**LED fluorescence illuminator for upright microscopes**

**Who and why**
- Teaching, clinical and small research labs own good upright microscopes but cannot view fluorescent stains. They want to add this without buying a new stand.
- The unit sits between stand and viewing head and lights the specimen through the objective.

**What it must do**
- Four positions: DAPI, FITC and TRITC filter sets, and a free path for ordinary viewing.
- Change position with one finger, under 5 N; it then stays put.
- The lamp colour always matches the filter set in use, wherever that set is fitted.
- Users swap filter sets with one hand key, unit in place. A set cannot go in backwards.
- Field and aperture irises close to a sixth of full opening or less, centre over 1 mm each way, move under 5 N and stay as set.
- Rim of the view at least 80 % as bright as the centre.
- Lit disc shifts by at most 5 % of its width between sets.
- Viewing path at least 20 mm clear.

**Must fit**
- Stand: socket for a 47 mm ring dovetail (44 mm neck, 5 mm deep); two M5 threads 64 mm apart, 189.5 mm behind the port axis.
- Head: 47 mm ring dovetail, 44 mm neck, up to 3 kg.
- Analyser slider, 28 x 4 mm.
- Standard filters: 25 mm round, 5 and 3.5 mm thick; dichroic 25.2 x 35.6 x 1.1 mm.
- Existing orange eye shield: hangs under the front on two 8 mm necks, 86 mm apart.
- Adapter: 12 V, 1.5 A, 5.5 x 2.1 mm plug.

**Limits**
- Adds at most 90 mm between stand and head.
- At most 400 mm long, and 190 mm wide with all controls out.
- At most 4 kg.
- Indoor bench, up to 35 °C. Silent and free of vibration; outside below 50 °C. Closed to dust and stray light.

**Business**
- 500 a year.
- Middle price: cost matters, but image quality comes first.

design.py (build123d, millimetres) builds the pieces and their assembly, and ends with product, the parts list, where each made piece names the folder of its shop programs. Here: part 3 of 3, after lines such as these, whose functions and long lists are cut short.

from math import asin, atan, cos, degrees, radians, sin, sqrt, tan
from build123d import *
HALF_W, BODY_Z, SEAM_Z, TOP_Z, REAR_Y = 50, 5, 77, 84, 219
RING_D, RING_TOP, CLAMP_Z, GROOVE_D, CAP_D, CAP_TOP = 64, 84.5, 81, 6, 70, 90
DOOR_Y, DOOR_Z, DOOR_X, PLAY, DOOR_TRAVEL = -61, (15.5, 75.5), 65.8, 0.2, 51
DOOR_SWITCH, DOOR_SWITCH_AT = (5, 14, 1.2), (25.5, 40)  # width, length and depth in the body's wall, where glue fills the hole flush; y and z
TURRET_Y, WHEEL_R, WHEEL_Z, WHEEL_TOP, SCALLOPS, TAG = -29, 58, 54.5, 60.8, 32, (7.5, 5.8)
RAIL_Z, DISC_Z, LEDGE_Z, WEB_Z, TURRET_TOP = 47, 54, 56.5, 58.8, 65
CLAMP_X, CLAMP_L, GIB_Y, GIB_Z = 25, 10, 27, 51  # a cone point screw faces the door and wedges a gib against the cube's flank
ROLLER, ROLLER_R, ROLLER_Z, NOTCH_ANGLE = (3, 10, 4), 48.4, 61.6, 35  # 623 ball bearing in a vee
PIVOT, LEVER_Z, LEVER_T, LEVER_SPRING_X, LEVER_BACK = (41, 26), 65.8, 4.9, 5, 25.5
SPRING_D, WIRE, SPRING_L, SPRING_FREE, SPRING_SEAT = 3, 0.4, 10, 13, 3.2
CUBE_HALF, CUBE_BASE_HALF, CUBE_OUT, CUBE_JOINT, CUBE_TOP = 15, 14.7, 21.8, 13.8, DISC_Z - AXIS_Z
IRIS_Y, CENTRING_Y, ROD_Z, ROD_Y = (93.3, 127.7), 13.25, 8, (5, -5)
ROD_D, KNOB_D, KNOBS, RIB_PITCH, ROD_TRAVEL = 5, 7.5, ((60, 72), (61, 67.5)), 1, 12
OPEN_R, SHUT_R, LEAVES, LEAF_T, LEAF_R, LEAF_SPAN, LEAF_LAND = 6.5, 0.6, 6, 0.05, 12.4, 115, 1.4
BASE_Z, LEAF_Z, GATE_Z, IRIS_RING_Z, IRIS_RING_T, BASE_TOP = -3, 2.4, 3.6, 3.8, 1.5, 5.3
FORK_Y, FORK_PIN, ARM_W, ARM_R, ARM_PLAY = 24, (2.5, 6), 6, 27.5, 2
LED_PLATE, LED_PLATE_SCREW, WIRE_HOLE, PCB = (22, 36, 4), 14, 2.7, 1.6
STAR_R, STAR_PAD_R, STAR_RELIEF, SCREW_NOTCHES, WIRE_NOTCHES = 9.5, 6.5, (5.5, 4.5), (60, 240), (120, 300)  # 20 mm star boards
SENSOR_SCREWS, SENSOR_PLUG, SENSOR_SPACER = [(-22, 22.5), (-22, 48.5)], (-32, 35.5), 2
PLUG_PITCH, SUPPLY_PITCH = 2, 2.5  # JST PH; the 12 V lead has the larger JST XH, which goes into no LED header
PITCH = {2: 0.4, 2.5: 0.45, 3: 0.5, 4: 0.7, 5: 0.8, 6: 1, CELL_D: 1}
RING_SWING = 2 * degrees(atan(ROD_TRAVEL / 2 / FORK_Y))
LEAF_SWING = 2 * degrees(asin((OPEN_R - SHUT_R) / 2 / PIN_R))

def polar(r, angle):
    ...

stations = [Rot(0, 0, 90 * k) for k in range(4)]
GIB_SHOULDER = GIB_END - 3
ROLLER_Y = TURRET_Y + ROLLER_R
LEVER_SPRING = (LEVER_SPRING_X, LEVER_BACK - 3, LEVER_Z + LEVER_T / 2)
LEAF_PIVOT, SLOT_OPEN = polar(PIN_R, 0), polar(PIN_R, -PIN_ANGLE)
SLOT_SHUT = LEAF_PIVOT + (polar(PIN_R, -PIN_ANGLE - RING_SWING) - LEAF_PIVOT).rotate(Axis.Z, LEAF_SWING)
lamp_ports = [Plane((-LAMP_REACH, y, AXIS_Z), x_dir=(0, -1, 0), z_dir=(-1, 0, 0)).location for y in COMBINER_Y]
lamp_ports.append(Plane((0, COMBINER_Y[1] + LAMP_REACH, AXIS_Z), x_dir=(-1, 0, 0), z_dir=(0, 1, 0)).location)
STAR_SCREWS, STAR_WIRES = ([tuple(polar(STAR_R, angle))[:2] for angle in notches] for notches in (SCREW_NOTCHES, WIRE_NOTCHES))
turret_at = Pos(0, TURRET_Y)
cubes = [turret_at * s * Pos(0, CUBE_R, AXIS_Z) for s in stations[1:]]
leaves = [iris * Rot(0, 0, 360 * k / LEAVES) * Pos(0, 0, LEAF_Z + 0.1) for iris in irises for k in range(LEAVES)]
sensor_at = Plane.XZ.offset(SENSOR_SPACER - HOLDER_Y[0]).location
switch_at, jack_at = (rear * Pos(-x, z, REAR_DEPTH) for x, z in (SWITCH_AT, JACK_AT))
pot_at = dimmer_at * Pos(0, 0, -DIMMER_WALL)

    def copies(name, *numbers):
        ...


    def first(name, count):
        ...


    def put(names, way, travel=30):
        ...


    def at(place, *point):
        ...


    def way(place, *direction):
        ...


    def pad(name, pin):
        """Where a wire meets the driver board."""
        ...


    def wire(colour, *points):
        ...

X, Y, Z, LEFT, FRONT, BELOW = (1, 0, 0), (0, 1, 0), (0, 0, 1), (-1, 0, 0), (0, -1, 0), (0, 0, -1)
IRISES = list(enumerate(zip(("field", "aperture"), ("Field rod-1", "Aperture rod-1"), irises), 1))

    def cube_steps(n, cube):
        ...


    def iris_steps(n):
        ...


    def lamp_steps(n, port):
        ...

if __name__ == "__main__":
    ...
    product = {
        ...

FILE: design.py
        "bodies": {
            "frame": ["Body-1"],  # the iris bases float 1.2 each way between their centring screws and spring; they are listed as set
            "turret": ["Turret-1", "Thumbwheel-1", "Bearing spacer-1", "Cube clamp-1", "Gib-1", *first("Outer race", 2), *first("Wheel screw", 4), *first("Wheel washer", 4), *first("Tag", 4)],
            **{f"cube {n}": [*[f"{name}-{n}" for name in ("Cube base", "Cube top", "Dichroic", "Mirror gasket", "Exciter", "Emitter", "Magnet")],
                             *copies("Cube screw", 2 * n - 1, 2 * n), *copies("Retainer", 2 * n - 1, 2 * n)] for n in (1, 2, 3)},
            **{f"clamp {n}": [f"Cube clamp-{n + 1}"] for n in (1, 2, 3)},
            **{f"gib {n}": [f"Gib-{n + 1}"] for n in (1, 2, 3)},
            "detent": ["Detent lever-1", "Roller pin-1", "Roller hub-1"],
            "roller": ["Roller-1"],
            "door": ["Door-1", "Wedge-1", "Blank-1", "Door seal-1", "Door magnet-1"],
            "cap": ["Dust cap-1"],
            "head clamp": ["Head clamp-1"],
            "dimmer": ["Dimmer shaft-1", "Dimmer knob-1"],
            **{f"{name} rod": [handle, f"Iris link-{n}", f"Fork pin-{n}", f"Friction pin-{n}", f"Spring-{n + 1}"] for n, (name, handle, _) in IRISES},
            **{f"{name} ring": [f"Iris ring-{n}"] for n, (name, _, _) in IRISES},
            **{f"leaf {k + 1}": [f"Iris leaf-{k + 1}"] for k in range(len(leaves))},
        },
        # Lever and spindle screws, rods and retainers have threadlocker, which is kept off all plastic; not listed
        # Studs, set screws, cover screws (0.2 Nm) and wheel screws (0.1 Nm) have a nylon patch; not listed
        # Thermal paste lies under each star board and LED plate; not listed
        "joins": [
            *[[copy, "Top plate-1", "press"] for copy in first("Plug", 8)],
            *[[copy, "Front cover-1", "press"] for copy in first("Insert", 2)],  # knurled and set hot
            ["Label holder-1", "Front cover-1", "glue"], *[[copy, "Label holder-1", "rests"] for copy in first("Label", 4)],
            ["Wedge-1", "Door-1", "glue"], ["Blank-1", "Door-1", "snap"], ["Door seal-1", "Door-1", "glue"],
            ["Door magnet-1", "Door-1", "glue"], ["Door switch-1", "Body-1", "glue"], *[[copy, "Body-1", "press"] for copy in first("Key plug", 4)],
            *[[copy, "Turret-1", "press"] for copy in first("Outer race", 2)],  # the outer races also have retaining compound
            *[[copy, "Thumbwheel-1", "glue"] for copy in first("Tag", 4)], ["Magnet-1", "Cube top-1", "glue"], *[[f"Magnet-{n}", f"Cube base-{n}", "glue"] for n in (2, 3)],
            ["Roller pin-1", "Detent lever-1", "press"], ["Roller hub-1", "Roller pin-1", "press"],
            *[[f"Fork pin-{n}", f"Iris link-{n}", "press"] for n in (1, 2)], *[[f"Stop pin-{n}", f"Iris bracket-{n}", "press"] for n in (1, 2)],
            *[[copy, "Body-1", "glue"] for copy in first("Rod bush", 2) + first("Bolt sleeve", 2)], *[[copy, "Body-1", "press"] for copy in first("Dowel", 10)],
            *[[copy, "Lamp block-1", "glue"] for copy in first("Combiner", 2) + first("Collector", 3)], ["Relay lens-1", "Iris bracket-2", "glue"],
            *[[f"Wire bush-{k + 1}", f"LED plate-{k // 2 + 1}", "press"] for k in range(6)],
            ["Switch-1", "Rear cap-1", "snap"], ["Dimmer knob-1", "Dimmer shaft-1", "press"],
        ],
        "joints": [
            {"name": "turret", "type": "hinge", "on": "frame", "moves": "turret", "at": (0, TURRET_Y, DISC_Z), "axis": Z, "holds_by": ["Roller-1", "Turret-1"]},
            *[{"name": f"clamp {n}", "type": "screw", "on": "turret", "moves": f"clamp {n}", "at": at(turret_at * s, CLAMP_X, GIB_Y, GIB_Z), "axis": way(s, *Y),
               "pitch": PITCH[4], "range": [0, 8000], "comes_out": True, "after": {"turret": 90 * (3 - n), "door": DOOR_TRAVEL}} for n, s in enumerate(stations[1:], 1)],
            *[{"name": f"gib {n}", "type": "slide", "on": "turret", "moves": f"gib {n}", "at": at(turret_at * s, GIB_SHOULDER, GIB_Y, GIB_Z), "axis": way(s, *X), "range": [0, PITCH[4]],
               "after": {f"clamp {n}": 360}, "holds_by": [f"Cube clamp-{n + 1}", f"Gib-{n + 1}"]} for n, s in enumerate(stations[1:], 1)],
            *[{"name": f"cube {n}", "type": "slide", "on": "turret", "moves": f"cube {n}", "at": at(cube, 0, 0, CUBE_TOP), "axis": way(cube, *Y), "range": [0, 60], "comes_out": True,
               "after": {f"clamp {n}": 360, "turret": 90 * (3 - n), "door": DOOR_TRAVEL}, "holds_by": [f"Gib-{n + 1}", f"Cube top-{n}"]} for n, cube in enumerate(cubes, 1)],
            {"name": "detent", "type": "hinge", "on": "frame", "moves": "detent", "at": (*PIVOT, LEVER_Z), "axis": Z, "range": [-2.5, 0.5]},
            {"name": "roller", "type": "hinge", "on": "detent", "moves": "roller", "at": (0, ROLLER_Y, ROLLER_Z + 2), "axis": Z},
            {"name": "door", "type": "slide", "on": "frame", "moves": "door", "at": (DOOR_X, 0, 45), "axis": Y, "range": [0, DOOR_TRAVEL], "comes_out": True, "holds_by": ["Door seal-1", "Body-1"]},
            {"name": "head clamp", "type": "screw", "on": "frame", "moves": "head clamp", "at": (RING_D / 2, 0, CLAMP_Z), "axis": X, "pitch": PITCH[4], "range": [0, 6000], "comes_out": True},
            {"name": "cap", "type": "slide", "on": "frame", "moves": "cap", "at": (0, 0, RING_TOP), "axis": Z, "range": [0, 30], "loose": True},
            {"name": "dimmer", "type": "hinge", "on": "frame", "moves": "dimmer", "at": at(pot_at, 0, 0, 0), "axis": X, "range": [0, 300]},
            *[{"name": f"{name} rod", "type": "slide", "on": "frame", "moves": f"{name} rod", "at": at(iris, 0, 0, ROD_Z), "axis": X, "range": [0, ROD_TRAVEL],
               "holds_by": [f"Friction pin-{n}", f"Iris bracket-{n}"]} for n, (name, _, iris) in IRISES],
            *[{"name": f"{name} ring", "type": "hinge", "on": "frame", "moves": f"{name} ring", "at": at(iris, 0, 0, IRIS_RING_Z), "axis": Y, "range": [0, RING_SWING]} for _, (name, _, iris) in IRISES],
            *[{"name": f"leaf {k + 1}", "type": "hinge", "on": "frame", "moves": f"leaf {k + 1}", "at": at(place, *LEAF_PIVOT), "axis": Y, "range": [0, LEAF_SWING]} for k, place in enumerate(leaves)],
        ],
        "loops": [
            *[{"type": "slot", "between": [f"{name} ring", f"{name} rod"], "at": at(iris, -ROD_TRAVEL / 2, FORK_Y, IRIS_RING_Z + 1), "axis": Y,
               "along": way(iris, *polar(1, 90 + RING_SWING / 2))} for _, (name, _, iris) in IRISES],
            *[{"type": "slot", "between": [f"leaf {k + 1}", ("field ring", "aperture ring")[k // LEAVES]], "at": at(place, *SLOT_OPEN), "axis": Y,
               "along": way(place, *(SLOT_SHUT - SLOT_OPEN).normalized())} for k, place in enumerate(leaves)],
        ],
        "couples": [{"follows": "roller", "drive": "turret", "between": ["Roller-1", "Turret-1"], "friction": True}],
        "followers": [{"joint": "detent", "between": ["Roller-1", "Turret-1"], "toward": 1}],
        "springs": [{"copy": "Spring-1", "from": ["detent", LEVER_SPRING], "to": ["frame", at(Pos(LEVER_SPRING), 0, SPRING_L, 0)]}],
        "stops": [
            *[{"joint": f"cube {n}", "at": 0, "between": [f"Cube top-{n}", "Turret-1"]} for n in (1, 2, 3)],
            *[{"joint": f"gib {n}", "at": end, "between": [f"Gib-{n + 1}", other]} for n in (1, 2, 3) for end, other in ((0, f"Cube top-{n}"), (PITCH[4], f"Cube clamp-{n + 1}"))],
            {"joint": "door", "at": 0, "between": ["Door-1", "Front cover-1"]}, {"joint": "door", "at": DOOR_TRAVEL, "between": ["Door-1", "Door stop screw-1"]},
            *[{"joint": f"{name} rod", "at": end, "between": [f"Iris link-{n}", f"Stop pin-{n}"]} for n, (name, _, _) in IRISES for end in (0, ROD_TRAVEL)],
        ],
        "cables": [
            *[wire(colour, (at(port, *(Vector(x, y, 0) * STAR_PAD_R / STAR_R - Vector(0, 0, PCB + 0.6))), way(port, x, y, 0)), (at(port, x, y, -1), way(port, *Z)),
                   (at(port, x, y, 9), way(port, 0, 1, 1)), (at(port, x, 26, 7), Z), (pad(name, pin), BELOW))
              for port, name in zip(lamp_ports, ("J3", "J4", "J5")) for (x, y), pin, colour in zip(STAR_WIRES, (2, 1), ("black", "red"))],
            wire("red", (at(jack_at, 1.5, 0, -13), FRONT), (at(switch_at, 3.5, 0, -17.1), Y)),
            wire("red", (at(switch_at, -3.5, 0, -17.1), FRONT), ((10, 208, 68), FRONT), (pad("J1", 1), BELOW)),
            wire("black", (at(jack_at, -1.5, 0, -13), FRONT), ((14, 213, 52), Z), (pad("J1", 2), BELOW)),
            *[wire("yellow", (at(pot_at, 5 * pin - 10, 14, -2.7), Z), ((-50, 13, 47 + 1.5 * pin), X), ((-40, 26, 47 + 1.5 * pin), Y), ((-31, 51, 58 + 1.5 * pin), (1, 0.4, 0.4)),
                   ((pad("J2", pin)[0], 78, 72.5), Y), ((pad("J2", pin)[0], 134, 72.5), Y), (pad("J2", pin), BELOW)) for pin in (1, 2, 3)],  # 5 V on the track's clockwise end
            *[wire("grey", (at(sensor_at, SENSOR_PLUG[0], SENSOR_PLUG[1] + (pin - 3) * PLUG_PITCH, 0), Y), ((-29, 51, 40 + 2 * pin), (1, 0.6, 0.8)), ((pad("J6", pin)[0], 78, 72.5), (0, 1, 0.2)),
                   ((pad("J6", pin)[0], 134, 72.5), Y), (pad("J6", pin), BELOW)) for pin in range(1, 6)],
            *[wire("white", ((HALF_W - sum(DOOR_SWITCH[1:]), DOOR_SWITCH_AT[0], DOOR_SWITCH_AT[1] + 1.5 * (pin - 2)), LEFT), ((31, 38, 38 + 2 * pin), Y), ((29, 51, 42 + 2 * pin), (-1, 0.6, 0.8)),
                   ((pad("J7", pin)[0], 78, 72.5), (0, 1, 0.2)), ((pad("J7", pin)[0], 134, 72.5), Y), (pad("J7", pin), BELOW)) for pin in (1, 2, 3)],
        ],
        "order": [
            put(["Body-1"], Z), put(first("Dowel", 8), BELOW), put(copies("Dowel", 9, 10), Z), put(["Dovetail-1"], BELOW), put(first("Dovetail screw", 3), BELOW),
            {"group": "lamps", "steps": [put(["Lamp block-1"], Z), put(first("Combiner", 2), Z, 40), *[step for n, port in enumerate(lamp_ports, 1) for step in lamp_steps(n, port)]]},
            put(["@lamps"], Z, 80), put(copies("Foot screw", 7, 8), BELOW), put(first("Bolt sleeve", 2), Z, 75), put(["Door switch-1"], X),
            put(first("Board spacer", 4), Z), put(["Driver board-1"], Z), put(first("Board screw", 4), Z),
            *[step for n in (1, 2) for step in ({"group": f"iris {n}", "steps": iris_steps(n)}, put([f"@iris {n}"], Z, 80), put(copies("Foot screw", 2 * n + 1, 2 * n + 2), BELOW))],
            {"group": "field lens", "steps": [put(["Lens holder-1"], Z), put(["Lens-1"], Y), put(["Retainer-7"], Y),
                                              put(first("Sensor spacer", 2), FRONT), put(["Sensor board-1"], FRONT), put(first("Sensor screw", 2), FRONT)]},
            put(["@field lens"], Z, 80), put(first("Foot screw", 2), BELOW), put(["Spindle-1"], Z), put(["Spindle screw-1"], BELOW),
            {"group": "turret", "steps": [
                put(["Turret-1"], Z), put(["Inner race-2", "Outer race-2"], BELOW), put(["Bearing spacer-1"], BELOW), put(["Inner race-1", "Outer race-1"], BELOW),
                put(["Thumbwheel-1"], Z), put(first("Wheel washer", 4), Z), put(first("Wheel screw", 4), Z),
                *[put([f"Tag-{n}"], way(s, *FRONT)) for n, s in enumerate(stations, 1)],
                *[step for n, s in enumerate(stations, 1) for step in (put([f"Gib-{n}"], way(s, *X), 40), put([f"Cube clamp-{n}"], way(s, *Y)))],
                *[step for n, cube in enumerate(cubes, 1) for step in ({"group": f"cube {n}", "steps": cube_steps(n, cube)}, put([f"@cube {n}"], way(cube, *Y), 50))]]},
            put(["@turret"], Z, 70), put(["Wave spring-1"], Z), put(["Spindle washer-1"], Z), put(["Spindle nut-1"], Z),
            {"group": "detent", "steps": [put(["Detent lever-1"], Z), put(["Roller pin-1"], BELOW), put(["Roller hub-1", "Roller-1"], BELOW)]},
            put(["@detent"], Z), put(["Lever screw-1"], Z), *[{"put": [copy], "path": [[0, 26, 0], [0, 0, 20]]} for copy in ("Spring-1", "Detent screw-1")],
            {"group": "cover", "steps": [put(["Front cover-1"], Z), put(first("Insert", 2), Z), put(["Label holder-1"], FRONT),
                                         {"put": ["Dimmer-1", "Dimmer shaft-1"], "path": [[22, 0, 0], [0, 50, 0]]}, put(["Dimmer nut-1"], LEFT), put(["Dimmer knob-1"], LEFT)]},
            put(["@cover"], FRONT, 130), put(["Cover screw-1", "Door stop screw-1"], BELOW), put(first("Shield stud", 2), BELOW),
            {"group": "rear", "steps": [put(["Rear cap-1"], Y), put(["Switch-1"], Y), put(["Jack-1"], Y), put(["Jack nut-1"], FRONT)]},
            put(["@rear"], Y), put(first("Rear screw", 4), Y, 40),  # all plugs go on now, while the top is open
            {"group": "top", "steps": [put(["Top plate-1"], Z), put(["Head ring-1"], BELOW), put(["Analyser guide-1"], BELOW), put(first("Ring screw", 4), BELOW),
                                       put(["Head clamp-1"], X, 40), put(["Analyser click-1"], Z)]},
            put(["@top"], Z), put(first("Plate screw", 4), Z), put(["Support screw-1"], Z), put(first("Nose screw", 2), Z),
            put(first("Rod bush", 2), X), put(["Field rod-1", "Aperture rod-1"], X, 45),
            {"group": "door", "steps": [put(["Door-1"], X), put(["Wedge-1"], X), put(["Blank-1"], X), put(["Door magnet-1"], LEFT), put(["Door seal-1"], LEFT)]},
            {"put": ["@door"], "path": [[0, DOOR_TRAVEL, 0], [40, 0, 0]]}, {"put": first("Label", 4), "path": [[0, 0, 12], [0, -20, 0]]},
            put(first("Plug", 8), Z), put(first("Key plug", 4), X), put(["Dust cap-1"], Z),
        ],
        "show": [
            {"move": {"cap": 25, "door": 45}, "seconds": 1},
            {"move": {"turret": 90}, "seconds": 1},
            {"move": {"door": 0}, "seconds": 0.8},  # the lamp lights only with the door shut
            {"light": True, "move": {"dimmer": 240}, "seconds": 0.6},
            {"move": {"field rod": ROD_TRAVEL, "aperture rod": ROD_TRAVEL / 2}, "seconds": 1},
            {"move": {"turret": 270}, "seconds": 1.4},
            {"light": False, "move": {"turret": 360, "field rod": 0, "aperture rod": 0, "dimmer": 0}, "seconds": 1},
            {"move": {"cap": 0}, "seconds": 0.8},
        ],
        "carries": [{"on": ["Head ring-1"], "newtons": 30}],
        "spec": {"volts": 12, "watts": 3.7, "work": [{"drive": f"{name} rod", "by": "finger", "out": f"{name} ring", "travel": RING_SWING} for _, (name, _, _) in IRISES]},
    }
